**Background**

A hire firm supplies lifting gear to glass works and façade builders. It needs a battery vacuum glass lifter that hangs from a crane, tilts panes between upright and flat, and turns them endlessly in their own plane, all under power. Its depot fitters do the servicing, with hand tools and catalogue spares.

**Goals**

- Lift 600 kg as delivered, and 1,200 kg with four extension arms that the firm owns. Each arm is 40 mm square, has a 12 mm cross pin, carries 150 kg and puts its pad 1.1 m from the lifter's middle.
- Handle panes from 1,200 x 900 mm, up to 40 mm thick.
- Tilt through 90 degrees within 60 s; make a quarter turn within 12 s.
- Turn and hold a pane picked 80 mm off its middle at 600 kg, or 40 mm at 1,200 kg.
- Use two vacuum circuits; either alone holds twice the rated load. Loss of power must not release the pane, and the warning must outlive the main battery.
- Let an upright 600 kg pane hang within 3 degrees of plumb.
- Work by radio or from the machine, for 20 panes a shift, and recharge overnight.

**Constraints**

- Hangs from a 2 t swivel hook; at most 900 mm from the hook's seat to the middle of an upright pane.
- At most 750 mm deep with the pads upright, and 200 kg without arms.
- EN 13155; a proof load of twice the rating leaves no permanent set.
- Factory halls and open yards, with rain showers.
- 60 lifters a year, at a works cost below 9,000 euros each.
- The maker is a steel fabrication and machine shop. It stocks plate and tube in inch sizes, and has tooling money for one mould.

The designer's answer:

## What the pane asks of grip, tilt and turn

The treads of the pads end up 183 mm in front of the tilt axis, so the middle of a 40 mm pane lies at 203 mm.

- Tilt, pane upright: 1,200 x 9.81 x 0.203 = 2,390 N m.
- Turn: 600 x 9.81 x 0.08 = 471 N m, and the same for 1,200 kg at 40 mm.
- Grip: with one circuit lost, two of four pads hold twice 600 kg, which is 5.9 kN each.

## Options at those limits

| Choice | Option | Result |
|---|---|---|
| Pads | four of 300 mm | 4.8 kN at -0.7 bar; needs friction of 1.22; out |
| | four of 450 mm | two rows fill the 900 mm pane, with no margin; out |
| | **four of 390 mm** | 8.2 kN; friction 0.72 upright; 50 mm margin above and below |
| Tilt | worm box on the axis | some 80 kg of the 200 kg allowed; out |
| | 24 V pushing actuator | common ones end near 10 kN, which needs a 240 mm lever without reserve; out |
| | **screw jack pulling a lever** | about 13.4 kN on 182 mm |
| Turn | large worm box on the axis | about 35 kg, where the hoses' rotary joint must sit; out |
| | slewing drive | a dear special part against the cost aim; out |
| | **small worm box and one gear pair** | 150 N m x 4 = 600 N m |

## A jack that pulls

The jack swings on trunnions 117 mm behind the tilt axis and 322 mm above it. Its screw pulls a pin 40 mm in front and 200 mm above. The screw's length from trunnion to pin grows from 199 to 481 mm, a stroke of 282 mm.

Pane and head together need about 13.4 kN with the pane upright. A 400 W motor at 2,000 rpm, through 30:1 and a 6 mm lead, moves the screw at 6.7 mm/s. At 25% efficiency it pulls 400 x 0.25 / 0.0067 = 15 kN. The upright load keeps the screw in tension. Screw and worm lock themselves, and the motor has a spring-applied brake.

With the pane flat the lever shrinks to 124 mm, but a centred pane then hangs under the axis. Switches at the pivot pins end the travel; collars on the screw stop it 2.5 degrees further on.

Each upright is 50.8 mm square tube with a 4.76 mm wall. Below the jack it bends under 10.6 kN x 322 mm / 2. On 11,450 mm³ that is 149 MPa, against a yield of 355 MPa.

## Turning without a wire across the joint

The spindle runs in two opposed taper rollers, 60 x 95 x 23 mm, with their middles 50 mm apart. The front one carries 11.8 x (203 + 14.5) / 50 = 51 kN, under half of its static rating. Two vacuum drillings weaken the 60 mm spindle there; 11.8 kN x 168 mm on 19,700 mm³ gives 100 MPa.

The gears have module 4, with 20 and 80 teeth. The whole ratio of 1,200:1 gives 1.7 rpm. The gearbox's 150 N m limits the drive to 600 N m.

A rotary union on the spindle's tail passes both circuits. Each has its own pair of O-rings, with a vented land between the pairs, so a leak in one cannot draw on the other. Pump and electrics stay behind this joint.

## Frame and arms

Four diagonal sockets carry the pads; two level ones carry the hose manifolds. Their 41.3 mm bore takes the 40 mm arms. At 1,200 kg on eight pads a socket sees about 150 MPa beside its stem holes, and about 300 MPa at twice the load.

Each pad floats 10 mm on a spring, so that all four settle on the glass. Aluminium pad plates save 17 kg over steel, which would pass the mass limit by 5 kg.

## Hanging plumb

The empty lifter balances under a hole 54 mm behind the tilt axis. An upright 600 kg pane moves the common centre to (600 x 203 - 188 x 54) / 788 = 142 mm in front. Two bolted jib plates therefore offer holes at 84 and 130 mm. They must come off before extension arms can turn past the mast.

## Grip, power and wiring

Each circuit has a check valve, a reserve of nearly one litre and a valve that stays open to the pads without power. A vacuum switch in each starts pump and sounder without the controller; a 9 V battery keeps the warning alive.

Two 12 V, 22 Ah batteries feed both drives through a contactor that the stop button drops. The board takes commands from the radio receiver and a keypad. The two drivers are alike; with like plugs their leads could be swapped, and a tilt command would turn the pane. Coding pins let each lead fit only its own driver and its own port on the board. A spare driver gets its pins and its current limit, 31 A for tilt or 18 A for rotation, before it goes in. One hose and four cables cross the mast on a tie bar. The hoses and cables to the head hang in free loops.

## Materials and processes for 60 a year

| Pieces | Material | Process and what it asks |
|---|---|---|
| Mast, sockets | S355 tube | sawn, drilled; square ends |
| Lugs, levers, head and frame plates | S355 plate | laser-cut; bores finished by machine |
| Hub, trunnions | S355 | turned; weldable |
| Spindle, pivot pins, pad stems | 42CrMo4 | turned; spindle seats ground |
| Pinion, gear wheel | 42CrMo4, C45 | turned, hobbed; pinion teeth hardened |
| Union sleeve, gearbox seat | aluminium 6061 | turned |
| Pad plates, manifolds | aluminium 6061 | laser-cut or sawn; tapped |
| Cabinets, doors | DC01 sheet | laser-cut, folded, powder-coated |
| Reserves | S235 | sawn tube, welded ends |
| Pad rubber | NBR | pressed onto its plate: the one mould, for 240 pads |
| Control lid | PA12 | printed from powder, without a tool |

Jack, gearbox, two like motors, bearings, pivot bushes, seals, pump, valves, sensors and electrics are catalogue parts; the control board is made to order. Turned pivot bushes could come only from the maker, so these are flanged ones of wrapped bronze, 20 x 23 x 11.5 mm. They stand 0.5 mm out of their cheeks, and the tilt pins are long enough to clear them.

## Assembly and service

1. Weld mast, head and frame; finish the pivots and the hub's bore after welding; plate.
2. Fit bearing cups, gearbox, pinion and motor to the head; pin the head to the mast.
3. Bolt on the jack and pin its screw to the levers.
4. Bolt spindle and gear wheel to the frame, pass the spindle through the hub, set the locknut and add the union.
5. Fit pads, cabinets, hoses, cables and shackle; leak-test and proof-load.

Doors open 180 degrees, and most of the equipment sits on one plate per cabinet. The tilt pins are greased through their heads.

## Check against the brief

- **600 and 1,200 kg:** met by calculation for jack, uprights, spindle, bearings and sockets; pad stems and welds are to be tested.
- **One circuit holds twice the load:** met flat for a centred pane, with 7.0 kN against 5.9 kN a pad at -0.6 bar; missed for one picked 80 mm off its middle, where a pad needs 7.1 kN or more. Wider pads of the same height must replace the round ones; their width has to be worked out for every direction of pick. Missed too at 1,200 kg with arms: a pad on an arm would bend its socket past yield, as 5.9 kN x 765 mm on 7,880 mm³ is 570 MPa. The sockets must be heavier from the frame plate outward: at its edge, with the socket's own pad on the same circuit, 5.9 kN x (937 + 212) mm / 355 MPa asks for over 19,100 mm³, and beside the holes 5.9 kN x (765 + 41) mm asks for over 13,400 mm³. The firm's arms, meant for 150 kg, must be checked for the same 5.9 kN. Upright to be tested: it needs friction of 0.72 at -0.7 bar and 0.84 at -0.6 bar. Part-way through the tilt a centred pane also pulls off the pads, and needs up to 5.9 / √(8.2² - 5.9²) = 1.04 at -0.7 bar and over 1.5 at -0.6 bar; the wider pads must be sized for that too. This is the main weak spot.
- **Proof load:** missed at the jack with the pane upright, 26.8 kN against its 25 kN rating. A jack rated above 26.8 kN must take its place; its mass, its fit, and its pull and speed with the 400 W motor have to be worked out. With every pad holding, the sections worked above stay below yield; the welds, and the other demands of EN 13155, are to be tested.
- **Tilt and quarter turn:** tilt met with the 25 kN jack, 42 s; the stronger one must keep within 60 s. Quarter turn met at 9 s, but missed for the largest panes, which must turn more slowly; the buyer must name the largest, so that ramps or a stronger gearbox can be worked out for 12 s. Rotation is endless.
- **Off-centre pick:** met without the slip clutch, 102 mm at 600 kg and 51 mm at 1,200 kg; with it, to be tested, as it must leave at least 80 and 40 mm.
- **Pane size:** met; the pads span 1,020 x 800 mm, the wider ones must stay within 1,200 mm, and the tilt is worked for 40 mm glass.
- **Plumb:** met, about 1 degree in the outer hole.
- **Hook to pane, depth, mass:** hook and depth met, 796 mm and 669 mm. On the 2 t hook, 1,200 + 200 kg leaves 600 kg for the arms; the proof load of 2,400 kg needs a stronger hook. The mass is an estimated 188 kg so far, some 2 kg of it hoses and cables; whether the new jack, sockets, pads and clutch stay within the 12 kg left is to be worked out. Plain 9.53 mm bars on both sides of the four diagonal sockets would give the section asked for, but weigh some 13 kg alone, so mass must be saved there or elsewhere.
- **Power loss, warning, radio and local control:** met by the layout, except that the time for which the reserves hold a pane against leaks, without power, is to be tested.
- **20 panes a shift:** to be tested. Drives and a minute of pumping per pane take about 13 of 22 Ah.
- **Recharge:** met; 22 Ah at 4 A takes 5.5 hours plus the final slow charge.
- **Rain:** to be tested; door seals, hooded vents and drain holes are provided.
- **Catalogue spares:** met for drives, bearings, pivot bushes, seals and valves; missed for pads and their springs, pivot pins, union sleeve, spindle and its seal ring, gears, control board and its gasket, which come from the maker. Will the buyer accept these from the maker's stock?
- **One mould:** met.
- **Works cost:** not costed; it has to be worked out against the 9,000 euros, new parts included, before release. The small gearbox with its gear pair, like motors, and sawn and laser-cut steel serve it.

Trade-offs, all still open:

- One shackle hole suits one attitude. In the outer hole a flat 600 kg pane hangs about 11 degrees out of level.
- With arms fitted and the jib plates off, an upright 1,200 kg pane leans about 11 degrees. The buyer must say whether both leans will do; if not, a shackle point that shifts with the load must be designed.
- There is no slip clutch, so an emergency stop at full speed can overload the gearbox. The largest panes must be turned slowly. A slip clutch at the pinion must hold 471 / 4 = 118 N m, even while it slips, and slip below 150 N m; its room at the gearbox is to be worked out, and its scatter to be tested.

Open points, none of them yet in the model that follows:

- These hold up its release: wider pads, heavier sockets, stronger jack, slip clutch, the mass with all these, the strength of the firm's arms, the works cost, and the buyer's answers on spares, leans and the largest pane.

design.py (build123d, millimetres) builds the pieces and their assembly, and ends with product, the parts list, where each made piece names the folder of its shop programs. Its other words: bodies: what moves as one, the first standing still; joins: how the copies of a body hold; joints: a tree, each at 0 in the pose drawn; stops: copies that meet at the end of a range; loops: pins that close a linkage; couples: gears, screws, belts and cables; followers: pushed along until they touch; springs: their two ends; cables: drawn only; order: each copy with the way it comes from, and how far; show: about six seconds of the product at work; stands: false if it is held, hung or bolted down; mounted: what a wall, door or bench holds; carries: the load of its use; yearly: how many are made in a year; spec: the ratings, loads, sizes and flows of such a product; drives: what moves each axis; tools: tool points with their payload; unit: two parts of one bought reducer or screw. Part 1 of 4:

FILE: design.py
"""Battery vacuum glass lifter with electric tilt, endless electric rotation and two vacuum circuits: 600 kg on the four 390 mm pads fitted, 1200 kg on eight."""
from math import acos, atan2, cos, degrees, hypot, pi, radians, sin, sqrt, tan

from build123d import *


# Places count from the hub, where the tilt axis (x) crosses the rotation axis (y, toward the glass).

# Stock: sheet, plate and square tube, in the inch sizes nearest to the metric ones
SHEET, SHIELD, STRAP, PANEL = 1.52, 1.9, 3.04, 4.76
PLATE_5, PLATE_6, PLATE_8, PLATE_10, PLATE_13, PLATE_19 = 4.76, 6.35, 7.94, 9.53, 12.7, 19.05
TUBE, TUBE_WALL, TUBE_CORNER = 50.8, 4.76, 7

# Threads: pitch, tap drill, clearance hole and spanner size. G18 and G14 are the ISO 228 ports G1/8 and G1/4.
G18, G14 = 9.73, 13.16
PITCH = {3: 0.5, 4: 0.7, 5: 0.8, 6: 1, 8: 1.25, 10: 1.5, 12: 1.75, 18: 1, G18: 0.907, G14: 1.337}
CORE = {3: 2.5, 4: 3.3, 5: 4.2, 6: 5, 8: 6.8, 10: 8.5, 12: 10.2, 18: 17, G18: 8.8, G14: 11.8}
CLEAR = {3: 3.4, 4: 4.5, 5: 5.5, 6: 6.6, 8: 9, 10: 11, 12: 13.5}
SPANNER = {3: 5.5, 4: 7, 8: 13, 10: 16, 12: 18, 20: 30}
DRILL_POINT = 0.3
PANEL_HOLE, GLAND_HOLE = 22.5, 20.5  # IEC 60947-5-1 panel devices, M20 glands

# Mast.
UPRIGHT_X, UPRIGHT_FOOT, UPRIGHT_TOP = 103, 45, 700
MAST_IN, MAST_OUT = UPRIGHT_X - TUBE / 2, UPRIGHT_X + TUBE / 2
CROSS_TUBE, CROSS_DEEP, CROSS_Z = 69.85, 38.1, 652  # its ends lie on the uprights' flats, for a fillet all round
LUG_FRONT, LUG_REAR, LUG_FOOT, LUG_TOP = -88, 66, 598, 748
LUG_HOLES, LUG_HOLE, SHACKLE_Z = (-54, -10, 34), 24, 712  # the empty lifter balances under the first
JIB_HOLES, JIB_FRONT, JIB_REAR = (84, 130), 26, 162  # an upright pane of 250 kg hangs plumb under the first, one of 600 kg under the second
JIB_BOLTS, JIB_BOLT_HOLE, JIB_HALF = [(46, 615), (46, 680)], 12.5, PLATE_19 / 2 + PLATE_5
REAR_TIE, REAR_TIE_Z = (220, 58), 587
FRONT_TIE, FRONT_TIE_Y, FRONT_TIE_Z, CABLE_TIE_X = 31.75, -18, 149, 55
CHEEK_R, CHEEK_TOP, CHEEK_NECK = 28, 130, 20
SIDE_BOLTS, SIDE_SCREWS = (280, 588), (335, 533)
SWITCH_FOOT, SWITCH_TOP, SWITCH_SCREWS = 42, 102, (62, 84)

# Pivots: 20 mm pins in greased, flanged bronze bushes.
PIN, PIN_PLAY, BUSH_SEAT, BUSH_PRESS, BUSH_FLANGE, BUSH_LIP, BUSH_LONG = 20, 0.05, 23, 0.07, 30, 1.5, 10  # a catalogue size, which stands 0.5 out of its cheek
PIN_R = (PIN - PIN_PLAY) / 2
END_PLAY = 1
CLIP_GROOVE, CLIP_WIDTH = 19, 1.3  # DIN 471, 20 x 1.2
TILT_GRIP = TUBE + 2 * BUSH_LONG + END_PLAY
GREASE_HOLE, GREASE_AT = 3, (8, TILT_GRIP - 8)

# Tilt triangle.
TILT_RANGE = 90
TRUNNION_Y, TRUNNION_Z = -117, 322
LEVER_Y, LEVER_Z, LEVER_R, LEVER_GAP = 40, 200, 24, 32
JACK_ANGLE = degrees(atan2(TRUNNION_Z - LEVER_Z, LEVER_Y - TRUNNION_Y))
JACK_SHORT = hypot(TRUNNION_Z - LEVER_Z, LEVER_Y - TRUNNION_Y)
JACK_LONG = hypot(TRUNNION_Z + LEVER_Y, LEVER_Z - TRUNNION_Y)
CLEVIS_GRIP = LEVER_GAP + 2 * PLATE_13 + END_PLAY
SEAT_X, SEAT_SIZE = 95, (48, 144)
SEAT_BOLTS = [(u, v) for u in (-14, 14) for v in (-60, 60)]
FOOT_Y = -TUBE / 2 - PLATE_13
EAR_X, EAR_BASE, EAR_R, EAR_SEAT_DEEP, EAR_SEAT_LEAD, EAR_BORE = 101, 84, 28, 10.5, 0.5, 31
BALL_D, BALL_WIDE, RACE_D, RACE_WIDE = 29, 16, 35, 12  # ISO 12240-1 spherical plain bearings GE20, which align themselves to the welded trunnions
EAR_SEAT, BALL_X = RACE_D - 0.03, EAR_X + EAR_SEAT_DEEP - RACE_WIDE / 2
EAR_REACH = FOOT_Y - PLATE_8 - TRUNNION_Y
CRADLE_HALF, CRADLE_HIGH, CRADLE_TOP, CRADLE_BORE = 96, 124, 11.5, 61
TRUNNION_BAR, TRUNNION_ROOT, TRUNNION_JOURNAL = 22.225, 26, 19
TRUNNION_X = BALL_X - BALL_WIDE / 2 - END_PLAY
JACK_HIGH, JACK_WORM, JACK_FLANGE, JACK_BOSS = 90, -50, 86, 20
OVERRUN, COLLAR_D, COLLAR_LONG = (8, 5.5), 38, 8  # from the upright and the flat limit switch to its stop collar: 2.5 degrees each
JACK_COLLARS = (JACK_SHORT + CRADLE_TOP - PLATE_19 - OVERRUN[0] - COLLAR_LONG, JACK_LONG + CRADLE_TOP + JACK_HIGH + JACK_BOSS + OVERRUN[1])
JACK_BOLTS = [(u, v) for u in (-83, 48) for v in (-48, 48)]
JACK_LEAD, JACK_RATIO = 6, 30
COVER_D, COVER_WALL, COVER_LENGTH, COVER_SCREW_Z, COVER_ANGLES = 66.675, 3.175, 330, 12, (45, 135)

# Tilt limits: a roller plunger rides on each pin's head, and its contact opens as it runs down a flat. Heights are of the roller's middle
CAM_R, CAM_THICK, CAM_FLAT, ROLLER_R = 25, 10, 21, 6
PLUNGER_FREE, PLUNGER_TRIP, PLUNGER_HOME = 28, 29.8, 32.8
PLUNGER_D, PLUNGER_OUT, PLUNGER_COLLAR = 9, 7, (20, 22)
CAM_TRIP = degrees(acos((CAM_FLAT + ROLLER_R) / PLUNGER_TRIP))
SET_SCREW_BEARING, PIN_FLAT, PIN_FLAT_LONG = 90 + TILT_RANGE / 2, 9, 9  # two set screws on flats clock each pin to the head
PIN_FLAT_ANGLE = TILT_RANGE / 2 + CAM_TRIP

# Head.
HEAD_Y = 34
HEAD_BACK = HEAD_Y + PLATE_13
HEAD_WIDE, HEAD_NARROW, HEAD_TOP, HEAD_KNEE, HEAD_FOOT, HEAD_TONGUE = 133, 114, 125, -236, -275, 40
HEAD_HANGERS, HANGER_POST = [(-70, -110), (70, -110), (0, 100)], 20  # hold-down holes, and the posts that the welded head is bored on
HUB_R, HUB_PILOT, HUB_FRONT, HUB_REAR = 56.5, 110, -36, 56
LUG_R, LUG_BASE = 27, 33
LUG_X = (MAST_IN + BUSH_LIP + END_PLAY, MAST_OUT - BUSH_LIP - END_PLAY - PLATE_13)
PIN_FLATS = [UPRIGHT_X + TILT_GRIP / 2 - x - PLATE_13 / 2 for x in LUG_X]
RIB_X, RIB_TOP, RIB_FOOT, RIB_DEEP = 98, -44, -230, 50
GUSSET_ANGLE, GUSSET_DEEP = 35, 62
GUSSET_LENGTH = (RIB_X - PLATE_8 / 2 * sin(radians(GUSSET_ANGLE))) / cos(radians(GUSSET_ANGLE)) - HUB_R
LEVER_FOOT, LEVER_TOE = sqrt(HUB_R**2 - (LEVER_GAP / 2) ** 2), -31
INDEX_AT, SENSOR_GAP = (124, -52), 2
GUARD_HALF, GUARD_DEEP, GUARD_HIGH, GUARD_FOOT, GUARD_Z = 62, 34, 100, 22, -208
GUARD_SCREW_X = GUARD_HALF + 13
BAND_R, BAND_WIDE, BAND_SWEEP, SHIELD_BORE, SHIELD_FOOT = 166.5, 32, 314, 132, -150

# Spindle: two ISO 355 taper rollers 32012, seals 70 x 95 x 8, locknut KM12
BEARING_BORE, BEARING_OUT, BEARING_WIDE, BEARING_Y = 60, 95, 23, (-26, 47)
CUP_SEAT, CONE_SEAT, SLIDING_SEAT = BEARING_OUT - 0.04, BEARING_BORE + 0.025, BEARING_BORE - 0.01  # P7, m6, and h6 for the cone that the nut sets
SEAL_BORE, SEAL_WIDE, SEAL_RING = 70, 8, 11
HUB_CLIP_GROOVE, HUB_CLIP_WIDTH = 98.5, 3.15  # DIN 472, 95 x 3
HUB_CLIP_Y = (BEARING_Y[0] + BEARING_WIDE - 0.15, BEARING_Y[1] - BEARING_WIDE - 3)
NUT_Y = BEARING_Y[0] - SEAL_RING
NOSE, NOSE_ROOT, NOSE_TIP = 50, -51, -104
TAB_SLOT, TAB_SLOT_Y, TAB_SLOT_DEEP = (28, 8.5), NOSE_ROOT + 5, 3  # takes the tongue of the DIN 5406 washer MB12
FLANGE, FLANGE_Y, FLANGE_CIRCLE, SPIGOT = 158, 58, 130, 70
PASSAGE_R, PASSAGE_MEET = 14, -15

# Rotary union: each channel lies between two O-rings 50 x 3 of its own, squeezed 12%. The land between the pairs is vented, so that a worn ring shows on its own gauge
UNION_D, UNION_LENGTH, UNION_Y = 82, 52, -51.5
UNION_RINGS, UNION_CHANNELS = (6, 21.5, 30.5, 46), (14, 38)
RING_GROOVE, RING_WIDTH, CHANNEL_D, CHANNEL_WIDTH, CROSS_HOLE_MOUTH = 55.2, 3.8, 62, 7, 9
LEAK_GROOVE, LEAK_WIDTH, LEAK_HOLE = 53, 2, 2.5
UNION_PORTS, UNION_PIN, UNION_PIN_HOLE = (-42, -138), UNION_LENGTH / 2, 7.97

# Final rotation stage
MODULE, WHEEL_TEETH, PINION_TEETH, BACKLASH = 4, 80, 20, 0.2
GEAR_CENTRES = MODULE * (WHEEL_TEETH + PINION_TEETH) / 2
WHEEL_Y, WHEEL_WIDE, PINION_FACE = 51, 24, (49, 73.5)
WHEEL_BOLTS = [(115 * cos(radians(a)), 115 * sin(radians(a))) for a in (65, 90, 115, 245, 270, 295)]
TARGET = 20
SHAFT, SHAFT_COLLAR, SHAFT_FILLET, KEY_WIDE, KEY_LONG, KEY_DEEP = 25, 34, 2, 8, 70, 4  # DIN 6885 key
GEARBOX_Y, GEARBOX_HALF, GEARBOX_FACE, GEARBOX_SPIGOT, GEARBOX_CIRCLE = -34, 56, 52, 80, 95  # the side face of a size 63 worm box
GEARBOX_PILOT, GEARBOX_ANGLES = 60, range(180, 361, 45)  # the five screws that lie clear of the wheel
WORM_DROP, STAGE_DROP, STAGE_FLANGE = 63, 108, 198
WORM_RATIO, STAGE_RATIO = 100, 3
PINION_END, PINION_SCREW = GEARBOX_Y - GEARBOX_HALF + 1, 6.5
MOTOR_FLANGE, MOTOR_CIRCLE, MOTOR_SPIGOT, MOTOR_SHAFT = 160, 130, 110, 14  # IEC 71 B5
MOTOR_R, MOTOR_CABLE, MOTOR_STRAP_Z = 56, 11, 44

# Pad frame.
FRAME_Y = WHEEL_Y + WHEEL_WIDE
FRAME_D, RING_D, RING_BORE, ACCESS_HOLE = 2 * (BAND_R - 3), 290, 170, 22  # the frame plate closes the wheel guard to a gap of 3
SOCKET_FRONT = FRAME_Y + PLATE_10
SOCKET_Y, SOCKET_REAR = SOCKET_FRONT + TUBE / 2, SOCKET_FRONT + TUBE
SOCKET_START, DIAGONAL_END, LEVEL_END = 90, 545, 490
PAD_X, PAD_Z = 315, 205
PAD_R, PAD_ANGLE = hypot(PAD_X, PAD_Z), degrees(atan2(PAD_Z, PAD_X))
SPARE_HOLE_R, ARM_PIN, ARM_PIN_EDGE = 335, 12.5, 20
MANIFOLD_X, MANIFOLD, MANIFOLD_ROWS = 400, (40, 38.1, 44.45), (11, 33.5)
MANIFOLD_SCREWS = [(-13, -13), (13, 13)]

# Pads; z counts from the back of the plate toward the glass.
PAD_D, PAD_PLATE, PAD_GAP, PAD_NUT, PAD_PORT, PORT_ANGLE = 390, 362, 30, 20, 100, 35
PAD_FLOAT = PAD_GAP - PAD_NUT  # the nut's face lands on the socket
PAD_Y, HUB_HEIGHT = SOCKET_REAR + PAD_GAP, PAD_Z + PAD_D / 2
PAD_SKIN, PAD_TREAD, PAD_RING, PAD_LIP, PAD_BLEED = 12, 18, 20, 23, 1
TREADS, TREAD_WIDE, RING_R, RING_ROOT, RING_TIP = (32, 52, 72, 114, 134), 14, 170, 2.5, 1
PEG_R, PEG_LONG, PEG_STUD = PAD_R - SPARE_HOLE_R, 40, 7  # a peg in the socket's second hole keeps the pad from turning
STEM_GUIDE, STEM_THREAD, STEM_HEAD, STEM_FLATS, STEM_SEAL = 18, 20, 31, 27, 1.5
STEM_SHOULDER, STEM_WASHER = -PAD_GAP - TUBE, 6
LINCH_PIN, LINCH_RING, LINCH_WIRE = 4.5, 19, 2.5
SPRING_D, SPRING_WIRE, SPRING_COILS, SPRING_FREE = 43, 3, 2.5, 42

# Side plates and cabinets; in a cabinet x runs along its back, y up and z toward the door.
SPACER, SPACER_D, SPACER_WALL, SPACER_HOLE, BOSS_D = 12.5, 15.875, 3.175, 16, 19.05
SPACER_LONG = SPACER + TUBE + 0.5
SIDE_X = MAST_OUT + SPACER
CABINET_X = SIDE_X + PLATE_5
CABINET_Y, CABINET_Z = -228, 462.5
CABINET_WIDE, CABINET_HIGH, CABINET_DEEP = 312, 425, 145
CABINET_FRONT, CABINET_FLOOR = CABINET_Y - CABINET_WIDE / 2, CABINET_Z - CABINET_HIGH / 2
CABINET_BOLT_U = 125
CABINET_BOLTS = [(u, v) for u in (-CABINET_BOLT_U, CABINET_BOLT_U) for v in (-180, 180)]
BEND_R, STRAP_R, SEAM = 1.6, 3.5, 0.4
DOOR_GAP, DOOR_DEEP, DOOR_CHAMFER = 3, 31, 12
DOOR_X = CABINET_X + CABINET_DEEP + DOOR_GAP
HINGE_V, HINGE_LONG, HINGE_LEAF, HINGE_PIN = 117, 52, 2.5, 2.5
LATCH_U, LATCH_DEPTH = 122, 15
STOP_AT, KEY_AT = (-45, 78), (-60, 28)
HANDLE_Y, HANDLE_Z, HANDLE_D = -424, 268, 25.4
GAUGE_X, GAUGE_Z, GAUGE_HOLE, GAUGE_CIRCLE = -217, (543, 439), 64, 75  # EN 837 size 63, front flange
CONTROL_X, CONTROL_Z, LAMP_Z = 220, 540, 444
CONTROL_LID, CONTROL_GASKET, CONTROL_WINDOW = (88, 128, 6), (100, 142, 3), (78, 100)
LID_COLLAR = 2  # holds the foam gasket at two thirds of its thickness
CONTROL_SCREWS = [(u, v) for u in (-36, 36) for v in (-57, 57)]
DISPLAY_U, DISPLAY, DISPLAY_POST, DISPLAY_BACK = 20, (24, 64), 4, -6.4
DISPLAY_SCREWS = [(DISPLAY_U - 17, v) for v in (-24, 24)]
KEYPAD, KEYS, KEYPAD_TAIL = (76, 100, 0.6), [(DISPLAY_U, 41), (DISPLAY_U, -41), (-9, -38)], (19, -47)  # the keys are select, run and unlock
BOARD, BOARD_POST = (74, 96, 1.6), 16
BOARD_HOLES = [(u, v) for u in (-32, 32) for v in (-43, 43)]
BOARD_PLUGS = {"supply": (-31, 34), "alarm": (-31, 25), "signals": (-31, 13.5), "pump": (-31, 2), "stop": (-31, -7), "contactor": (-31, -17), "switches": (-31, -30.6),
               "tilt": (31, 29), "rotation": (31, 12), "radio": (31, -7), "key": (31, -26), "circuit A": (-18, 43), "circuit B": (1, 43), "keypad": (19, 43), "display": (0, -43)}
LEFT_GLANDS = [(-190, -325), (-190, -360), (-228, -325), (-228, -360)]
RIGHT_GLANDS = [(190, -325), (190, -360), (225, -325), (225, -360), (260, -360)]
SOUNDER_AT = (261, -324)
VENT, VENTS = 40, [(225, 300), (182, 640)]  # rainproof vents in the rear wall, for pump, valves and batteries
DRAIN, DRAIN_AT, AERIAL_AT = 4, (270, -90), (225, -200)

# Equipment on the mounting plates: middle and case size
MOUNT_SIZE, MOUNT_LIFT, FOOT_REACH = (284, 405), SHEET + 4, 6
DRIVER, RECEIVER, CONTACTOR, FUSES, ALARM, RELAY, TERMINALS, CHARGER = (56, 96, 38), (48, 66, 30), (44, 44, 52), (50, 70, 32), (32, 56, 22), (28, 28, 28), (22, 50, 20), (64, 130, 42)
DRIVER_AT, RECEIVER_AT, CONTACTOR_AT, FUSES_AT, ALARM_AT = [(92, 100), (28, 100)], (-30, 115), (-82, 152), (-110, -30), (-106, -122)
RELAY_AT, TERMINALS_AT, LINK_FUSE, LINK_FUSE_AT = (-50, 30), (118, -110), (22, 40, 22), (126, 5)
CHARGER_X, CHARGER_Z, INLET = 240, 580, (22, 30)
BATTERY, TRAY_U, TRAY_V, TRAY_BACK, TRAY_LIP, BATTERY_W = (181, 167, 76), 16, -206, 60, 22, 7
TRAY_DEEP = BATTERY_W + 2 * BATTERY[2] + STRAP + STRAP_R
TRAY_SCREWS = [(u, 45) for u in (-66, -22, 22, 66)]
CLAMP_V = TRAY_V + STRAP + BATTERY[1]
CLAMP_WIDE, CLAMP_REACH, CLAMP_BACK, CLAMP_SCREWS = 50, 140, 36, [(-14, 24), (14, 24)]
TANK_D, TANK_WALL, TANK_LENGTH, TANK_RISE, TANK_SCREW = 88.9, 3.175, 180, 48, 28
TANK_U, TANK_V = (-94, 4), -28
TANK_ENDS = (TANK_V - PLATE_10, TANK_V + TANK_LENGTH)
FILTER_AT, FILTER_FEET = [(78, 155), (78, -15)], [(-16, 22), (16, 22)]  # each bowl has its own length free below it
PUMP_AT, PUMP_FEET, PUMP_MOUNT = (-28, -160), [(u, v) for u in (-72, 72) for v in (-28, 28)], 15

X, Y, Z, ORIGIN = Vector(1, 0, 0), Vector(0, 1, 0), Vector(0, 0, 1), Vector(0, 0, 0)
CUT = Mode.SUBTRACT
ON_FACE = (Align.CENTER, Align.CENTER, Align.MIN)


# ---------------------------------------------------------------- features

def at(point, z_dir=Z, x_dir=None):
    return Location(Plane(origin=point, x_dir=x_dir, z_dir=z_dir))


def polar(radius, angle):
    return radius * cos(radians(angle)), radius * sin(radians(angle))


def circle_of(diameter, count, start=0):
    return [polar(diameter / 2, start + 360 * k / count) for k in range(count)]


def outline(*corners):
    """A polygon; a third number rounds that corner."""
    with BuildSketch() as sketch:
        Polygon(*[corner[:2] for corner in corners], align=None)
        for x, y, radius in (corner for corner in corners if len(corner) == 3):
            fillet(sketch.vertices().sort_by_distance((x, y, 0))[0], radius)
    return sketch.sketch


def eye_outline(centre, radius, *corners):
    """A lug: corners run anticlockwise, and tangents close them round the eye."""
    def touch(corner, way):
        dx, dy = corner[0] - centre[0], corner[1] - centre[1]
        return degrees(atan2(dy, dx) + way * acos(radius / hypot(dx, dy)))
    start = touch(corners[-1], 1)
    sweep_angle = (touch(corners[0], -1) - start) % 360
    arc = [Vector(centre) + Vector(polar(radius, start + sweep_angle * k / 2)) for k in range(3)]
    with BuildSketch() as sketch:
        with BuildLine():
            Polyline(arc[2], *corners, arc[0])
            ThreePointArc(*arc)
        make_face()
    return sketch.sketch


def rectangle(wide, high, radius=0, centre=(0, 0)):
    rounding = (radius,) if radius else ()
    return outline(*[(centre[0] + u * wide / 2, centre[1] + v * high / 2, *rounding) for u, v in ((-1, -1), (1, -1), (1, 1), (-1, 1))])


def slot(long, wide):
    with BuildSketch() as sketch:
        SlotOverall(long, wide)
    return sketch.sketch


def hexagon(flats):
    return outline(*circle_of(flats / cos(pi / 6), 6))


def bent(path, thickness, radius):
    """The section of a folded sheet; path is its outer side and turns left."""
    points = [Vector(p) for p in path]
    normals = [Z.cross((b - a).normalized()) for a, b in zip(points, points[1:])]
    mitres = [normals[0], *[(a + b) / (1 + a.dot(b)) for a, b in zip(normals, normals[1:])], normals[-1]]
    side = lambda line, r: [(p.X, p.Y, r) if 0 < k < len(line) - 1 else (p.X, p.Y) for k, p in enumerate(line)]
    return outline(*side(points, radius + thickness), *side([p + m * thickness for p, m in zip(points, mitres)], radius)[::-1])


def prism(sketch, start, end, plane=Plane.XY, mode=Mode.ADD):
    extrude(plane.offset(start) * sketch, amount=end - start, dir=plane.z_dir, mode=mode)


def turned(profile, mode=Mode.ADD):
    """Revolves a profile of (radius, z) about z."""
    revolve(Plane.XZ * outline(*profile), Axis.Z, mode=mode)


def rod(diameter, start, end, mode=Mode.ADD):
    way = Vector(end) - Vector(start)
    with Locations(at(start, way)):
        Cylinder(diameter / 2, way.length, align=ON_FACE, mode=mode)


def disc(diameter, start, end, points=((0, 0),), mode=Mode.ADD):
    with Locations(*[(x, y, start) for x, y in points]):
        Cylinder(diameter / 2, end - start, align=ON_FACE, mode=mode)


def holes(diameter, thickness, points=((0, 0),)):
    disc(diameter, 0, thickness, points, CUT)


def block(xs, ys, zs, radius=0, mode=Mode.ADD):
    prism(rectangle(abs(xs[1] - xs[0]), abs(ys[1] - ys[0]), radius, (sum(xs) / 2, sum(ys) / 2)), *sorted(zs), mode=mode)


def drilled(diameter, mouth, way, depth):
    """A blind hole that ends in the drill's point."""
    floor = Vector(mouth) + way * depth
    rod(diameter, mouth, floor, CUT)
    with Locations(at(floor, way)):
        Cone(diameter / 2, 0, DRILL_POINT * diameter, align=ON_FACE, mode=CUT)


def tapped(size, mouth, way, depth, beyond=3):
    drilled(CORE[size], mouth, way, depth + beyond * PITCH[size])
    rod(size, mouth, Vector(mouth) + way * depth, CUT)


def box_tube(start, end, wide=TUBE, high=TUBE):
    prism(rectangle(wide, high, TUBE_CORNER), start, end)
    prism(rectangle(wide - 2 * TUBE_WALL, high - 2 * TUBE_WALL, TUBE_CORNER - TUBE_WALL), start, end, mode=CUT)


def ring_profile(bore, outside, start, end, edge=0.5):
    a, b = bore / 2, outside / 2
    return [(a, start + edge), (a + edge, start), (b - edge, start), (b, start + edge), (b, end - edge), (b - edge, end), (a + edge, end), (a, end - edge)]


def gear_outline(teeth):
    """The teeth that a 20 degree rack cuts: involute flanks above the fillet that its rounded tip leaves. A tooth stands on +x."""
    pitch_r, depth, tip, pressure = MODULE * teeth / 2, 1.25 * MODULE, 0.2 * MODULE, radians(20)
    half_gap = pi * MODULE / 4 + BACKLASH / 2

    def rolled(below, shift, radius=0):
        across = half_gap - below * tan(pressure) - radius / cos(pressure)
        point = Vector(pitch_r - below, shift) + (Vector(-below, shift).normalized() * radius if radius else ORIGIN)
        return point.rotate(Axis.Z, degrees((across - shift) / pitch_r))
    deepest = depth - tip * (1 - sin(pressure))
    highest = (sqrt((pitch_r + MODULE) ** 2 - (pitch_r * cos(pressure)) ** 2) - pitch_r * sin(pressure)) * sin(pressure)
    flank = [rolled(b, b / tan(pressure)) for b in (deepest - (deepest + highest) * k / 5 for k in range(6))]
    root = [rolled(depth - tip, (depth - tip) / tan(pressure) * share, tip) for share in (0, 0.15, 0.35, 0.65)] + flank[:1]
    with BuildLine() as gap:
        Spline(*root)
        Spline(*flank)
        mirror(about=Plane.XZ)
        Line(root[0], (root[0].X, -root[0].Y))
        Line(flank[-1], Vector(flank[-1].X, -flank[-1].Y).rotate(Axis.Z, 360 / teeth))
    return Face(Wire([edge.rotate(Axis.Z, (k + 0.5) * 360 / teeth) for k in range(teeth) for edge in gap.edges()]))


# ---------------------------------------------------------------- mast

def make_upright():
    with BuildPart() as part:
        box_tube(0, UPRIGHT_TOP - UPRIGHT_FOOT)
        for z in SIDE_BOLTS:
            rod(SPACER_HOLE, (-TUBE, 0, z - UPRIGHT_FOOT), (TUBE, 0, z - UPRIGHT_FOOT), CUT)
        rod(CLEAR[8], (0, 0, CROSS_Z - UPRIGHT_FOOT), (TUBE, 0, CROSS_Z - UPRIGHT_FOOT), CUT)  # drains the cross tube
    return part.part


def make_cross_tube():
    with BuildPart() as part:
        box_tube(-MAST_IN, MAST_IN, CROSS_DEEP, CROSS_TUBE)
    return part.part


def make_lifting_lug():
    with BuildPart() as part:
        prism(outline((-LUG_REAR, LUG_FOOT, 15), (LUG_REAR, LUG_FOOT, 15), (LUG_REAR, LUG_TOP, 30), (LUG_FRONT, LUG_TOP, 30), (LUG_FRONT, SHACKLE_Z - 25, 30)), 0, PLATE_19)
        prism(rectangle(CROSS_DEEP + 0.4, CROSS_TUBE + 0.4, TUBE_CORNER, (0, CROSS_Z + 0.2)), 0, PLATE_19, mode=CUT)
        holes(LUG_HOLE, PLATE_19, [(y, SHACKLE_Z) for y in LUG_HOLES])
        holes(JIB_BOLT_HOLE, PLATE_19, JIB_BOLTS)
    return part.part


def make_jib_plate():
    """A pair carries the shackle out over an upright pane. It is bolted, as it must come off for extension arms to turn past the mast"""
    step_y, step_z = LUG_HOLES[-1] + 18, SHACKLE_Z - 15
    with BuildPart() as part:
        prism(outline((JIB_FRONT, LUG_FOOT, 10), (LUG_REAR, LUG_FOOT, 15), (JIB_REAR, SHACKLE_Z - 28, 30), (JIB_REAR, LUG_TOP, 30), (step_y, LUG_TOP, 20), (step_y, step_z, 8),
                      (JIB_FRONT, step_z, 10)), 0, PLATE_5)
        holes(LUG_HOLE, PLATE_5, [(y, SHACKLE_Z) for y in JIB_HOLES])
        holes(JIB_BOLT_HOLE, PLATE_5, JIB_BOLTS)
    return part.part


def make_rear_tie():
    with BuildPart() as part:
        prism(rectangle(*REAR_TIE, 3), 0, PLATE_6)
        block((-JIB_HALF - 1, JIB_HALF + 1), (LUG_FOOT - 1 - REAR_TIE_Z, REAR_TIE[1]), (0, PLATE_6), 1, CUT)
    return part.part


def make_front_tie():
    """Ties the uprights, and carries the hose and cables that cross the mast."""
    with BuildPart() as part:
        Box(FRONT_TIE, PLATE_6, 2 * MAST_IN)
    return part.part


def make_inner_cheek():
    with BuildPart() as part:
        prism(eye_outline((0, 0), CHEEK_R, (CHEEK_NECK, CHEEK_TOP), (-CHEEK_NECK, CHEEK_TOP)), 0, PLATE_10)
        holes(BUSH_SEAT, PLATE_10)
    return part.part


def make_outer_cheek():
    with BuildPart() as part:
        add(make_inner_cheek())
        holes(4, PLATE_10, [(0, z) for z in SWITCH_SCREWS])
    return part.part


def make_bracket_seat():
    with BuildPart() as part:
        prism(rectangle(*SEAT_SIZE, 5), 0, PLATE_13)
        holes(8, PLATE_13, SEAT_BOLTS)
    return part.part


def make_bracket_foot():
    with BuildPart() as part:
        prism(rectangle(*SEAT_SIZE, 5), 0, PLATE_8)
        holes(CLEAR[8], PLATE_8, SEAT_BOLTS)
    return part.part


def make_bracket_ear():
    with BuildPart() as part:
        prism(eye_outline((0, 0), EAR_R, (EAR_REACH, -EAR_BASE / 2), (EAR_REACH, EAR_BASE / 2)), 0, PLATE_13)
        holes(EAR_BORE, PLATE_13)
        turned([(0, 0), (EAR_SEAT / 2 + EAR_SEAT_LEAD, 0), (EAR_SEAT / 2, EAR_SEAT_LEAD), (EAR_SEAT / 2, EAR_SEAT_DEEP), (0, EAR_SEAT_DEEP)], CUT)
    return part.part


BUSH_R, BUSH_BORE = (BUSH_SEAT + BUSH_PRESS) / 2, PIN + 0.11  # the bore closes by 0.06 when it is pressed in, which leaves 0.1 on the pin
BUSH_PROFILE = [(BUSH_BORE / 2, 0.4 - BUSH_LIP), (BUSH_BORE / 2 + 0.4, -BUSH_LIP), (BUSH_FLANGE / 2, -BUSH_LIP), (BUSH_FLANGE / 2, 0), (BUSH_R, 0),
                (BUSH_R, BUSH_LONG - 0.9), (BUSH_R - 0.4, BUSH_LONG), (BUSH_BORE / 2 + 0.4, BUSH_LONG), (BUSH_BORE / 2, BUSH_LONG - 0.4)]


def make_pivot_bush():
    with BuildPart() as part:
        turned(BUSH_PROFILE)
    return part.part


def pin_profile(head_r, head, grip):
    groove, tip = grip + CLIP_WIDTH, grip + 5
    return [(0, -head), (head_r - 0.5, -head), (head_r, 0.5 - head), (head_r, 0), (PIN_R, 0), (PIN_R, grip), (CLIP_GROOVE / 2, grip),
            (CLIP_GROOVE / 2, groove), (PIN_R, groove), (PIN_R, tip - 1), (PIN_R - 1, tip), (0, tip)]


TILT_PIN_PROFILE, CLEVIS_PIN_PROFILE = pin_profile(CAM_R, CAM_THICK, TILT_GRIP), pin_profile(12.5, 5, CLEVIS_GRIP)
GREASE_DEEP = CAM_THICK + GREASE_AT[1] + GREASE_HOLE


def make_tilt_pin():
    """Turns with the head. Its own head is the limit switch's cam, and a drilling leads grease to both bushes."""
    with BuildPart() as part:
        turned(TILT_PIN_PROFILE)
        block((CAM_FLAT, CAM_R + 1), (-CAM_R, CAM_R), (-CAM_THICK, 0), mode=CUT)
        for z in PIN_FLATS:
            prism(rectangle(PIN_FLAT_LONG, PIN), PIN_FLAT, PIN, Plane(Z * z, Z, (*polar(1, PIN_FLAT_ANGLE), 0)), CUT)
        drilled(CORE[G18], Z * -CAM_THICK, Z, GREASE_DEEP)
        disc(G18, -CAM_THICK, -1, mode=CUT)
        for z in GREASE_AT:
            rod(GREASE_HOLE, Z * z, (-PIN, 0, z), CUT)
    return part.part


def make_clevis_pin():
    with BuildPart() as part:
        turned(CLEVIS_PIN_PROFILE)
    return part.part


# ---------------------------------------------------------------- tilt drive

def make_jack_cradle():
    with BuildPart() as part:
        prism(outline((-CRADLE_HALF, -CRADLE_HIGH / 2, 4), (CRADLE_HALF, -CRADLE_HIGH / 2, 24), (CRADLE_HALF, CRADLE_HIGH / 2, 24), (-CRADLE_HALF, CRADLE_HIGH / 2, 4)), 0, PLATE_19)
        for side in (-1, 1):
            prism(rectangle(2 * TRUNNION_ROOT, TRUNNION_BAR + 0.2, 0, (side * TRUNNION_X, 0)), 0, PLATE_19, mode=CUT)
        holes(CRADLE_BORE, PLATE_19)
        holes(10, PLATE_19, JACK_BOLTS)
    return part.part


TRUNNION_PROFILE = [(0, -TRUNNION_ROOT), (TRUNNION_BAR / 2 - 0.5, -TRUNNION_ROOT), (TRUNNION_BAR / 2, 0.5 - TRUNNION_ROOT), (TRUNNION_BAR / 2, 0), (PIN_R, 0),
                    (PIN_R, TRUNNION_JOURNAL - 1), (PIN_R - 1, TRUNNION_JOURNAL), (0, TRUNNION_JOURNAL)]


def make_trunnion():
    with BuildPart() as part:
        turned(TRUNNION_PROFILE)
    return part.part


def make_screw_cover():
    with BuildPart() as part:
        disc(COVER_D, 0, COVER_LENGTH)
        holes(COVER_D - 2 * COVER_WALL, COVER_LENGTH)
        for angle in COVER_ANGLES:
            rod(4, (0, 0, COVER_SCREW_Z), (*polar(COVER_D, angle), COVER_SCREW_Z), CUT)  # set screws
    return part.part


def make_cover_cap():
    with BuildPart() as part:
        disc(COVER_D - 1, 0, STRAP)
    return part.part


# ---------------------------------------------------------------- head

GEARBOX_SCREWS = [polar(GEARBOX_CIRCLE / 2, angle) for angle in GEARBOX_ANGLES]


def make_head_plate():
    shoulder, ear, waist = LUG_BASE + 8, INDEX_AT[0] + 20, INDEX_AT[1] - 22
    with BuildPart() as part:
        prism(outline((-70, HEAD_FOOT, 10), (70, HEAD_FOOT, 10), (HEAD_NARROW, HEAD_KNEE, 10), (HEAD_NARROW, waist, 8), (ear, waist, 15), (ear, -shoulder, 8), (HEAD_WIDE, -LUG_R, 8),
                      (HEAD_WIDE, shoulder, 8), (HEAD_TONGUE, 75, 15), (HEAD_TONGUE, HEAD_TOP, 8), (-HEAD_TONGUE, HEAD_TOP, 8), (-HEAD_TONGUE, 75, 15), (-HEAD_WIDE, shoulder, 8),
                      (-HEAD_WIDE, -shoulder, 8), (-HEAD_NARROW, waist, 8), (-HEAD_NARROW, HEAD_KNEE, 10)), 0, PLATE_13)
        holes(HUB_PILOT, PLATE_13)
        holes(GEARBOX_PILOT, PLATE_13, [(0, -GEAR_CENTRES)])
        holes(CLEAR[8], PLATE_13, HEAD_HANGERS)
        holes(18, PLATE_13, [INDEX_AT])
        holes(5, PLATE_13, [(side * GUARD_SCREW_X, GUARD_Z) for side in (-1, 1)])
        with Locations(*[at((u, v - GEAR_CENTRES, 0), -Z) for u, v in GEARBOX_SCREWS]):
            CounterSinkHole(CLEAR[8] / 2, 9, PLATE_13, 90)
    return part.part


HUB_PROFILE = [(CUP_SEAT / 2, HUB_FRONT + 1), (BEARING_OUT / 2 + 0.6, HUB_FRONT), (HUB_R - 1, HUB_FRONT), (HUB_R, HUB_FRONT + 1), (HUB_R, HEAD_Y), (HUB_PILOT / 2 - 0.05, HEAD_Y),
               (HUB_PILOT / 2 - 0.05, HUB_REAR - 1), (HUB_PILOT / 2 - 1, HUB_REAR), (BEARING_OUT / 2 + 0.6, HUB_REAR), (CUP_SEAT / 2, HUB_REAR - 1)]


def make_hub():
    with BuildPart() as part:
        turned(HUB_PROFILE)
        for y in HUB_CLIP_Y:
            disc(HUB_CLIP_GROOVE, y, y + HUB_CLIP_WIDTH, mode=CUT)
    return part.part


def make_pivot_lug():
    with BuildPart() as part:
        prism(eye_outline((0, 0), LUG_R, (HEAD_Y, -LUG_BASE), (HEAD_Y, LUG_BASE)), 0, PLATE_13)
        holes(PIN, PLATE_13)
        rod(6, (0, 0, PLATE_13 / 2), (*polar(LUG_R + 1, SET_SCREW_BEARING), PLATE_13 / 2), CUT)
    return part.part


def make_tilt_lever():
    with BuildPart() as part:
        prism(eye_outline((LEVER_Y, LEVER_Z), LEVER_R, (LEVER_TOE, LEVER_FOOT), (HEAD_Y, LEVER_FOOT), (HEAD_Y, HEAD_TOP + 1), (HEAD_BACK, HEAD_TOP + 12), (HEAD_BACK, LEVER_Z - 29)), 0, PLATE_13)
        holes(PIN, PLATE_13, [(LEVER_Y, LEVER_Z)])
    return part.part


def make_head_rib():
    with BuildPart() as part:
        prism(outline((0, RIB_FOOT), (0, RIB_TOP), (-RIB_DEEP, RIB_TOP, 6), (-RIB_DEEP, RIB_TOP - 45, 20), (-12, RIB_FOOT, 6)), 0, PLATE_8)
    return part.part


def make_gusset():
    with BuildPart() as part:
        prism(outline((0, 0), (GUSSET_LENGTH, 0), (GUSSET_LENGTH, RIB_DEEP - 5), (0, GUSSET_DEEP)), 0, PLATE_8)
    return part.part


def make_torque_fork():
    """Keeps the union's sleeve from turning with the spindle."""
    tip = UNION_Y - UNION_PIN - 7
    with BuildPart() as part:
        block((-10, 10), (tip, HUB_FRONT + 20), (0, PLATE_5), 2)
        prism(Pos(0, tip) * Rot(0, 0, 90) * slot(26, 8.4), 0, PLATE_5, mode=CUT)
    return part.part


def make_guard_plate():
    """Covers the wheel's face and its index holes."""
    with BuildPart() as part:
        disc(2 * (BAND_R + STRAP), 0, SHIELD)
        block((-BAND_R, BAND_R), (SHIELD_FOOT, -2 * BAND_R), (0, SHIELD), mode=CUT)
        holes(SHIELD_BORE, SHIELD)
        holes(TARGET + 2, SHIELD, [INDEX_AT])
        holes(HANGER_POST + 2, SHIELD, HEAD_HANGERS)
    return part.part


def make_wheel_guard():
    """A rolled band round the wheel's teeth, open toward the pinion."""
    with BuildPart() as part:
        revolve(Plane.XZ * rectangle(STRAP, BAND_WIDE, 0, (BAND_R + STRAP / 2, BAND_WIDE / 2)), Axis.Z, BAND_SWEEP)
    return part.part


def make_pinion_guard():
    with BuildPart() as part:
        waist = GUARD_DEEP / 2
        prism(bent([(GUARD_HALF, waist), (GUARD_HALF, GUARD_DEEP), (0, GUARD_DEEP)], SHEET, BEND_R), -GUARD_HIGH / 2, GUARD_HIGH / 2, Plane.XZ)
        prism(bent([(GUARD_HALF - SHEET, waist), (GUARD_HALF - SHEET, 0), (GUARD_HALF + GUARD_FOOT, 0)], SHEET, BEND_R), -GUARD_HIGH / 2, GUARD_HIGH / 2, Plane.XZ)
        holes(CLEAR[5], SHEET, [(GUARD_SCREW_X, 0)])
        prism(bent([(GUARD_HIGH / 2 + 4, 3), (GUARD_HIGH / 2 + 4, GUARD_DEEP), (0, GUARD_DEEP)], SHEET, BEND_R), 0, GUARD_HALF - 5, Plane.YZ)
        mirror(about=Plane.YZ)
        holes(2 * BAND_R, GUARD_DEEP, [(0, GUARD_Z)])
    return part.part


# ---------------------------------------------------------------- rotation; z of the spindle, wheel and pinion runs toward the glass

SPINDLE_END = SOCKET_FRONT - 0.5
SEAT_R, SLIDE_R, NOSE_R, THREAD_RELIEF = CONE_SEAT / 2, SLIDING_SEAT / 2, NOSE / 2 - 0.04, (NUT_Y + 2, NUT_Y + 6.15, 57)
SPINDLE_PROFILE = [(0, NOSE_TIP), (NOSE / 2 - 1, NOSE_TIP), (NOSE_R, NOSE_TIP + 2.5), (NOSE_R, NOSE_ROOT), (BEARING_BORE / 2 - 1.3, NOSE_ROOT), (BEARING_BORE / 2, NOSE_ROOT + 1.3),
                   (BEARING_BORE / 2, THREAD_RELIEF[0]), (THREAD_RELIEF[2] / 2, THREAD_RELIEF[0]), (THREAD_RELIEF[2] / 2, THREAD_RELIEF[1]), (SLIDE_R, THREAD_RELIEF[1]), (SLIDE_R, HUB_CLIP_Y[1]), (SEAT_R, HUB_CLIP_Y[1] + 1),
                   (SEAT_R, BEARING_Y[1]), (SEAL_BORE / 2 - 0.6, BEARING_Y[1]), (SEAL_BORE / 2, BEARING_Y[1] + 1), (SEAL_BORE / 2, FLANGE_Y), (FLANGE / 2 - 1, FLANGE_Y), (FLANGE / 2 - 0.03, FLANGE_Y + 1),
                   (FLANGE / 2 - 0.03, FRAME_Y), (SPIGOT / 2 - 0.03, FRAME_Y), (SPIGOT / 2 - 0.03, SPINDLE_END - 1), (SPIGOT / 2 - 1, SPINDLE_END), (0, SPINDLE_END)]


def make_spindle():
    with BuildPart() as part:
        turned(SPINDLE_PROFILE)
        disc(12, FLANGE_Y, FRAME_Y, circle_of(FLANGE_CIRCLE, 6, 30), CUT)
        tapped(8, (0, 0, NOSE_TIP), Z, 16)
        prism(slot(*TAB_SLOT), BEARING_BORE / 2 - TAB_SLOT_DEEP, BEARING_BORE, Plane((0, 0, TAB_SLOT_Y), Z, X), CUT)
        for side, channel in zip((1, -1), UNION_CHANNELS):  # one passage for each circuit, plugged at the nose
            y = side * PASSAGE_R
            rod(CORE[12], (0, y, NOSE_TIP), (0, y, PASSAGE_MEET), CUT)
            rod(12, (0, y, NOSE_TIP), (0, y, NOSE_TIP + 11), CUT)
            drilled(CORE[G14], (0, y, SPINDLE_END), -Z, SPINDLE_END - PASSAGE_MEET)
            rod(G14, (0, y, SPINDLE_END), (0, y, SPINDLE_END - 11), CUT)
            with Locations(at((0, side * NOSE_R, UNION_Y - channel), Y * side)):  # countersunk, so that the O-rings pass unharmed
                CounterSinkHole(CHANNEL_WIDTH / 2, CROSS_HOLE_MOUTH / 2, NOSE_R - PASSAGE_R, 90)
    return part.part


SEAL_RING_PROFILE = ring_profile(BEARING_BORE + 0.1, SEAL_BORE, 0, SEAL_RING)


def make_seal_ring():
    with BuildPart() as part:
        turned(SEAL_RING_PROFILE)
    return part.part


UNION_PROFILE = ring_profile(NOSE, UNION_D, 0, UNION_LENGTH, 1)


def make_union_sleeve():
    with BuildPart() as part:
        turned(UNION_PROFILE)
        for z in UNION_RINGS:
            disc(RING_GROOVE, z - RING_WIDTH / 2, z + RING_WIDTH / 2, mode=CUT)
        for z, angle in zip(UNION_CHANNELS, UNION_PORTS):
            disc(CHANNEL_D, z - CHANNEL_WIDTH / 2, z + CHANNEL_WIDTH / 2, mode=CUT)
            tapped(G14, (*polar(UNION_D / 2, angle), z), -Vector(polar(1, angle)), 9.2, 2)
        drilled(UNION_PIN_HOLE, (0, UNION_D / 2, UNION_PIN), -Y, 9)
        disc(LEAK_GROOVE, UNION_PIN - LEAK_WIDTH / 2, UNION_PIN + LEAK_WIDTH / 2, mode=CUT)
        rod(LEAK_HOLE, Z * UNION_PIN, (0, -UNION_D, UNION_PIN), CUT)
    return part.part


def make_union_washer():
    with BuildPart() as part:
        disc(60, 0, PLATE_5)
        holes(CLEAR[8], PLATE_5)
    return part.part


TARGETS = circle_of(2 * hypot(*INDEX_AT), 4, -degrees(atan2(INDEX_AT[1], INDEX_AT[0])))  # the index switch reads one each quarter turn


def make_gear_wheel():
    with BuildPart() as part:
        prism(gear_outline(WHEEL_TEETH), 0, WHEEL_WIDE)
        turned([(0, 0), (FLANGE / 2, 0), (FLANGE / 2, WHEEL_WIDE - 1), (FLANGE / 2 + 1, WHEEL_WIDE), (0, WHEEL_WIDE)], CUT)
        holes(10, WHEEL_WIDE, WHEEL_BOLTS)
        holes(TARGET, WHEEL_WIDE, TARGETS)
    return part.part


PINION_R, SHAFT_R = MODULE * (PINION_TEETH + 2) / 2, SHAFT / 2 - 0.015
PINION_PROFILE = [(0, PINION_END), (SHAFT_R - 1, PINION_END), (SHAFT_R, PINION_END + 1), (SHAFT_R, GEARBOX_Y + GEARBOX_HALF, SHAFT_FILLET), (SHAFT_COLLAR / 2, GEARBOX_Y + GEARBOX_HALF),
                  (SHAFT_COLLAR / 2, PINION_FACE[0], SHAFT_FILLET), (SHAFT, PINION_FACE[0]), (SHAFT, PINION_FACE[1]), (0, PINION_FACE[1])]


def make_pinion():
    with BuildPart() as part:
        turned(PINION_PROFILE)
        prism(slot(KEY_LONG, KEY_WIDE), SHAFT / 2 - KEY_DEEP, SHAFT, Plane((0, 0, GEARBOX_Y), Z, X), CUT)
        for side in (-1, 1):
            tapped(5, (0, side * PINION_SCREW, PINION_END), Z, 13)
        prism(Rot(0, 0, 180 / PINION_TEETH) * gear_outline(PINION_TEETH), *PINION_FACE)
    return part.part


STANDOFF = HEAD_Y - GEARBOX_Y - GEARBOX_FACE
GEARBOX_SEAT_PROFILE = [(23, -8), (GEARBOX_PILOT / 2 - 1, -8), (GEARBOX_PILOT / 2 - 0.03, -7), (GEARBOX_PILOT / 2 - 0.03, 0), (59.5, 0), (59.5, STANDOFF),
                        (GEARBOX_SPIGOT / 2 + 0.5, STANDOFF), (GEARBOX_SPIGOT / 2, STANDOFF - 0.5), (GEARBOX_SPIGOT / 2, STANDOFF - 5), (23, STANDOFF - 5)]


def make_gearbox_seat():
    """Centres the gearbox on the head plate, and holds its motor clear of the pad stems"""
    with BuildPart() as part:
        turned(GEARBOX_SEAT_PROFILE)
        holes(CLEAR[8], STANDOFF, GEARBOX_SCREWS)
    return part.part


def make_pinion_washer():
    with BuildPart() as part:
        disc(38, 0, PLATE_5)
        holes(CLEAR[5], PLATE_5, [(0, -PINION_SCREW), (0, PINION_SCREW)])
    return part.part


# ---------------------------------------------------------------- pad frame

def make_frame_plate():
    with BuildPart() as part:
        disc(FRAME_D, 0, PLATE_10)
        holes(SPIGOT, PLATE_10)
        holes(CLEAR[12], PLATE_10, circle_of(FLANGE_CIRCLE, 6, 30))
        holes(CLEAR[10], PLATE_10, WHEEL_BOLTS)
    return part.part


def make_frame_ring():
    with BuildPart() as part:
        disc(RING_D, 0, PLATE_8)
        holes(RING_BORE, PLATE_8)
        holes(ACCESS_HOLE, PLATE_8, WHEEL_BOLTS)
    return part.part


def make_diagonal_socket():
    """Carries a pad, and takes a 40 mm extension arm with its pin; z counts from the hub."""
    with BuildPart() as part:
        box_tube(SOCKET_START, DIAGONAL_END)
        for diameter, z in ((STEM_GUIDE, PAD_R), (STEM_GUIDE, SPARE_HOLE_R), (ARM_PIN, DIAGONAL_END - ARM_PIN_EDGE)):
            rod(diameter, (-TUBE, 0, z), (TUBE, 0, z), CUT)
    return part.part


def make_level_socket():
    with BuildPart() as part:
        box_tube(SOCKET_START, LEVEL_END)
        rod(ARM_PIN, (-TUBE, 0, LEVEL_END - ARM_PIN_EDGE), (TUBE, 0, LEVEL_END - ARM_PIN_EDGE), CUT)
        for along, aside in MANIFOLD_SCREWS:
            rod(4, (aside, 0, MANIFOLD_X + along), (aside, TUBE, MANIFOLD_X + along), CUT)
    return part.part

def make_manifold():
    """Two separate passages, each with an inlet, a coupling port and a side port for a pad."""
    long, wide, high = MANIFOLD
    with BuildPart() as part:
        Box(long, wide, high, align=ON_FACE)
        holes(CLEAR[4], high, MANIFOLD_SCREWS)
        for z, side in zip(MANIFOLD_ROWS, (1, -1)):
            rod(CORE[G14], (-long, 0, z), (long, 0, z), CUT)
            for end in (-1, 1):
                rod(G14, (end * long / 2, 0, z), (end * (long / 2 - 10), 0, z), CUT)
            tapped(G14, (0, side * wide / 2, z), Y * -side, 9.2, 2)
            rod(7, (0, side * wide / 2, z), (0, 0, z), CUT)
    return part.part


PEG_HOLES = circle_of(2 * PEG_R, 2, -PORT_ANGLE)  # one for each side of the socket that the port may lie on


def make_pad_plate():
    with BuildPart() as part:
        disc(PAD_PLATE, 0, PLATE_8)
        holes(STEM_THREAD + 0.5, PLATE_8)
        holes(G14, PLATE_8, [(PAD_PORT, 0)])
        holes(8, PLATE_8, PEG_HOLES)
    return part.part


RIM, LIP = PAD_PLATE / 2, PAD_D / 2
PAD_PROFILE = [(22, PLATE_8), (RIM, PLATE_8), (RIM, 0), (RIM + 4, 0, 2), (RIM + 4.5, PAD_SKIN), (LIP, PAD_LIP - 1.5), (LIP - 0.5, PAD_LIP), (LIP - 2, PAD_LIP), (RIM - 1, PAD_SKIN, 2),
               (RING_R, PAD_SKIN), (RING_R, PAD_RING), (RING_R - RING_TIP, PAD_RING), (RING_R - RING_ROOT, PAD_SKIN), (23, PAD_SKIN)]


def make_pad_rubber():
    """Vulcanised to the plate. Lip and safety ring are thin, and fold outward until the glass lies on the treads.
    A notch in the ring lets the pump empty the rim, and throttles the leak if the lip is cut."""
    with BuildPart() as part:
        for r in TREADS:
            turned([(r, PAD_SKIN), (r + TREAD_WIDE, PAD_SKIN), (r + TREAD_WIDE - 1, PAD_TREAD), (r + 1, PAD_TREAD)])
        with Locations((0, 0, PAD_SKIN)), PolarLocations(0, 3, angular_range=180):
            Box(PAD_PLATE, 8, PAD_TREAD, align=ON_FACE, mode=CUT)
        turned(PAD_PROFILE)
        disc(18, PLATE_8, PAD_TREAD, [(PAD_PORT, 0)], CUT)
        block((-PAD_BLEED / 2, PAD_BLEED / 2), (RING_R - RING_ROOT, RING_R + 1), (PAD_TREAD - PAD_BLEED, PAD_LIP), mode=CUT)
    return part.part


STEM_TIP, STEM_STOP, STEM_SEAT = STEM_SHOULDER - STEM_WASHER - 21.5, 0.5 - PAD_NUT, PLATE_8 + STEM_SEAL  # the large thread ends inside its nut
LINCH_Z, LINCH_HOLE = STEM_TIP + 4.5, LINCH_PIN + 0.2
STEM_PROFILE = [(0, STEM_TIP), (4.8, STEM_TIP), (6, STEM_TIP + 1.2), (6, STEM_SHOULDER), (STEM_GUIDE / 2 - 0.5, STEM_SHOULDER),
                (STEM_GUIDE / 2 - 0.1, STEM_SHOULDER + 0.4), (STEM_GUIDE / 2 - 0.1, STEM_STOP), (STEM_THREAD / 2 - 0.3, STEM_STOP), (STEM_THREAD / 2, STEM_STOP + 0.3), (STEM_THREAD / 2, STEM_SEAT),
                (STEM_HEAD / 2, STEM_SEAT), (STEM_HEAD / 2, PAD_TREAD - 2.5), (STEM_HEAD / 2 - 0.5, PAD_TREAD - 2), (0, PAD_TREAD - 2)]


def make_pad_stem():
    with BuildPart() as part:
        turned(STEM_PROFILE)
        with Locations(Z * STEM_SEAT), PolarLocations(STEM_FLATS, 6):  # a hexagon, for a socket in the rubber's pocket
            Box(STEM_FLATS, STEM_HEAD, PAD_TREAD, align=ON_FACE, mode=CUT)
        rod(LINCH_HOLE, (0, -STEM_GUIDE, LINCH_Z), (0, STEM_GUIDE, LINCH_Z), CUT)
    return part.part


def make_pad_spring():
    return make_ring(SPRING_D - 2 * SPRING_WIRE, SPRING_D, PAD_GAP)


# ---------------------------------------------------------------- cabinets

def make_side_plate():
    foot, top, nose = CABINET_FLOOR, CABINET_FLOOR + CABINET_HIGH, HANDLE_Y - 17
    with BuildPart() as part:
        prism(outline((nose, foot, 15), (TUBE / 2, foot, 8), (TUBE / 2, top - 35, 8), (-72, top, 20), (CABINET_FRONT, top, 4), (CABINET_FRONT, foot + 75, 20), (nose, foot + 28, 15)), 0, PLATE_5)
        prism(outline((-325, 320, 50), (-70, 320, 90), (-70, 590, 90), (-325, 590, 50)), 0, PLATE_5, mode=CUT)
        holes(CLEAR[8], PLATE_5, [(0, z) for z in SIDE_BOLTS + SIDE_SCREWS] + shifted([*CABINET_BOLTS, (-CABINET_BOLT_U, 0)], CABINET_Y, CABINET_Z) + [(HANDLE_Y, HANDLE_Z)])
    return part.part


def make_spacer():
    """Welded through the upright, so that its bolt clamps solid steel."""
    return make_ring(SPACER_D - 2 * SPACER_WALL, SPACER_D, SPACER_LONG)


def make_side_boss():
    return make_ring(8, BOSS_D, SPACER)


def make_handle():
    with BuildPart() as part:
        disc(HANDLE_D, -SIDE_X, SIDE_X)
        for side in (-1, 1):
            tapped(8, (0, 0, side * SIDE_X), Z * -side, 20)
    return part.part


def cabinet_box(hand):
    """A tray folded from one blank; front and rear walls run the full height and cover the others' edges."""
    u, v, corner = CABINET_WIDE / 2, CABINET_HIGH / 2, SHEET + BEND_R
    prism(bent([(-u, CABINET_DEEP), (-u, 0), (u, 0), (u, CABINET_DEEP)], SHEET, BEND_R), corner + 1 - v, v - corner - 1, Plane.XZ)
    prism(bent([(-v, CABINET_DEEP), (-v, 0), (v, 0), (v, CABINET_DEEP)], SHEET, BEND_R), corner + 1 - u, u - corner - 1, Plane.YZ)
    for side in (-1, 1):
        block((side * u, side * (u - SHEET)), (-v, v), (corner + 1, CABINET_DEEP))
        block((SHEET + SEAM - u, u - SHEET - SEAM), (side * v, side * (v - SHEET)), (corner + 1, CABINET_DEEP))
    holes(CLEAR[8], SHEET, [*CABINET_BOLTS, (-hand * CABINET_BOLT_U, 0)])
    for x, z in VENTS:
        front_hole(-hand, VENT + 0.5, x, z)
    floor_hole(hand, DRAIN, *DRAIN_AT)


def front_hole(side, diameter, x, z):
    spot = Vector(-side * CABINET_WIDE / 2, z - CABINET_Z, abs(x) - CABINET_X)
    rod(diameter, spot - X * 3, spot + X * 3, CUT)


def floor_hole(side, diameter, x, y, level=-CABINET_HIGH / 2):
    spot = Vector(side * (y - CABINET_Y), level, abs(x) - CABINET_X)
    rod(diameter, spot - Y * 3, spot + Y * 3, CUT)


def make_vacuum_cabinet():
    with BuildPart() as part:
        cabinet_box(-1)
        for z in GAUGE_Z:
            front_hole(-1, GAUGE_HOLE, GAUGE_X, z)
            for u, v in circle_of(GAUGE_CIRCLE, 3, 90):
                front_hole(-1, CLEAR[3], GAUGE_X + u, z + v)
        for spot in LEFT_GLANDS:
            floor_hole(-1, GLAND_HOLE, *spot)
    return part.part
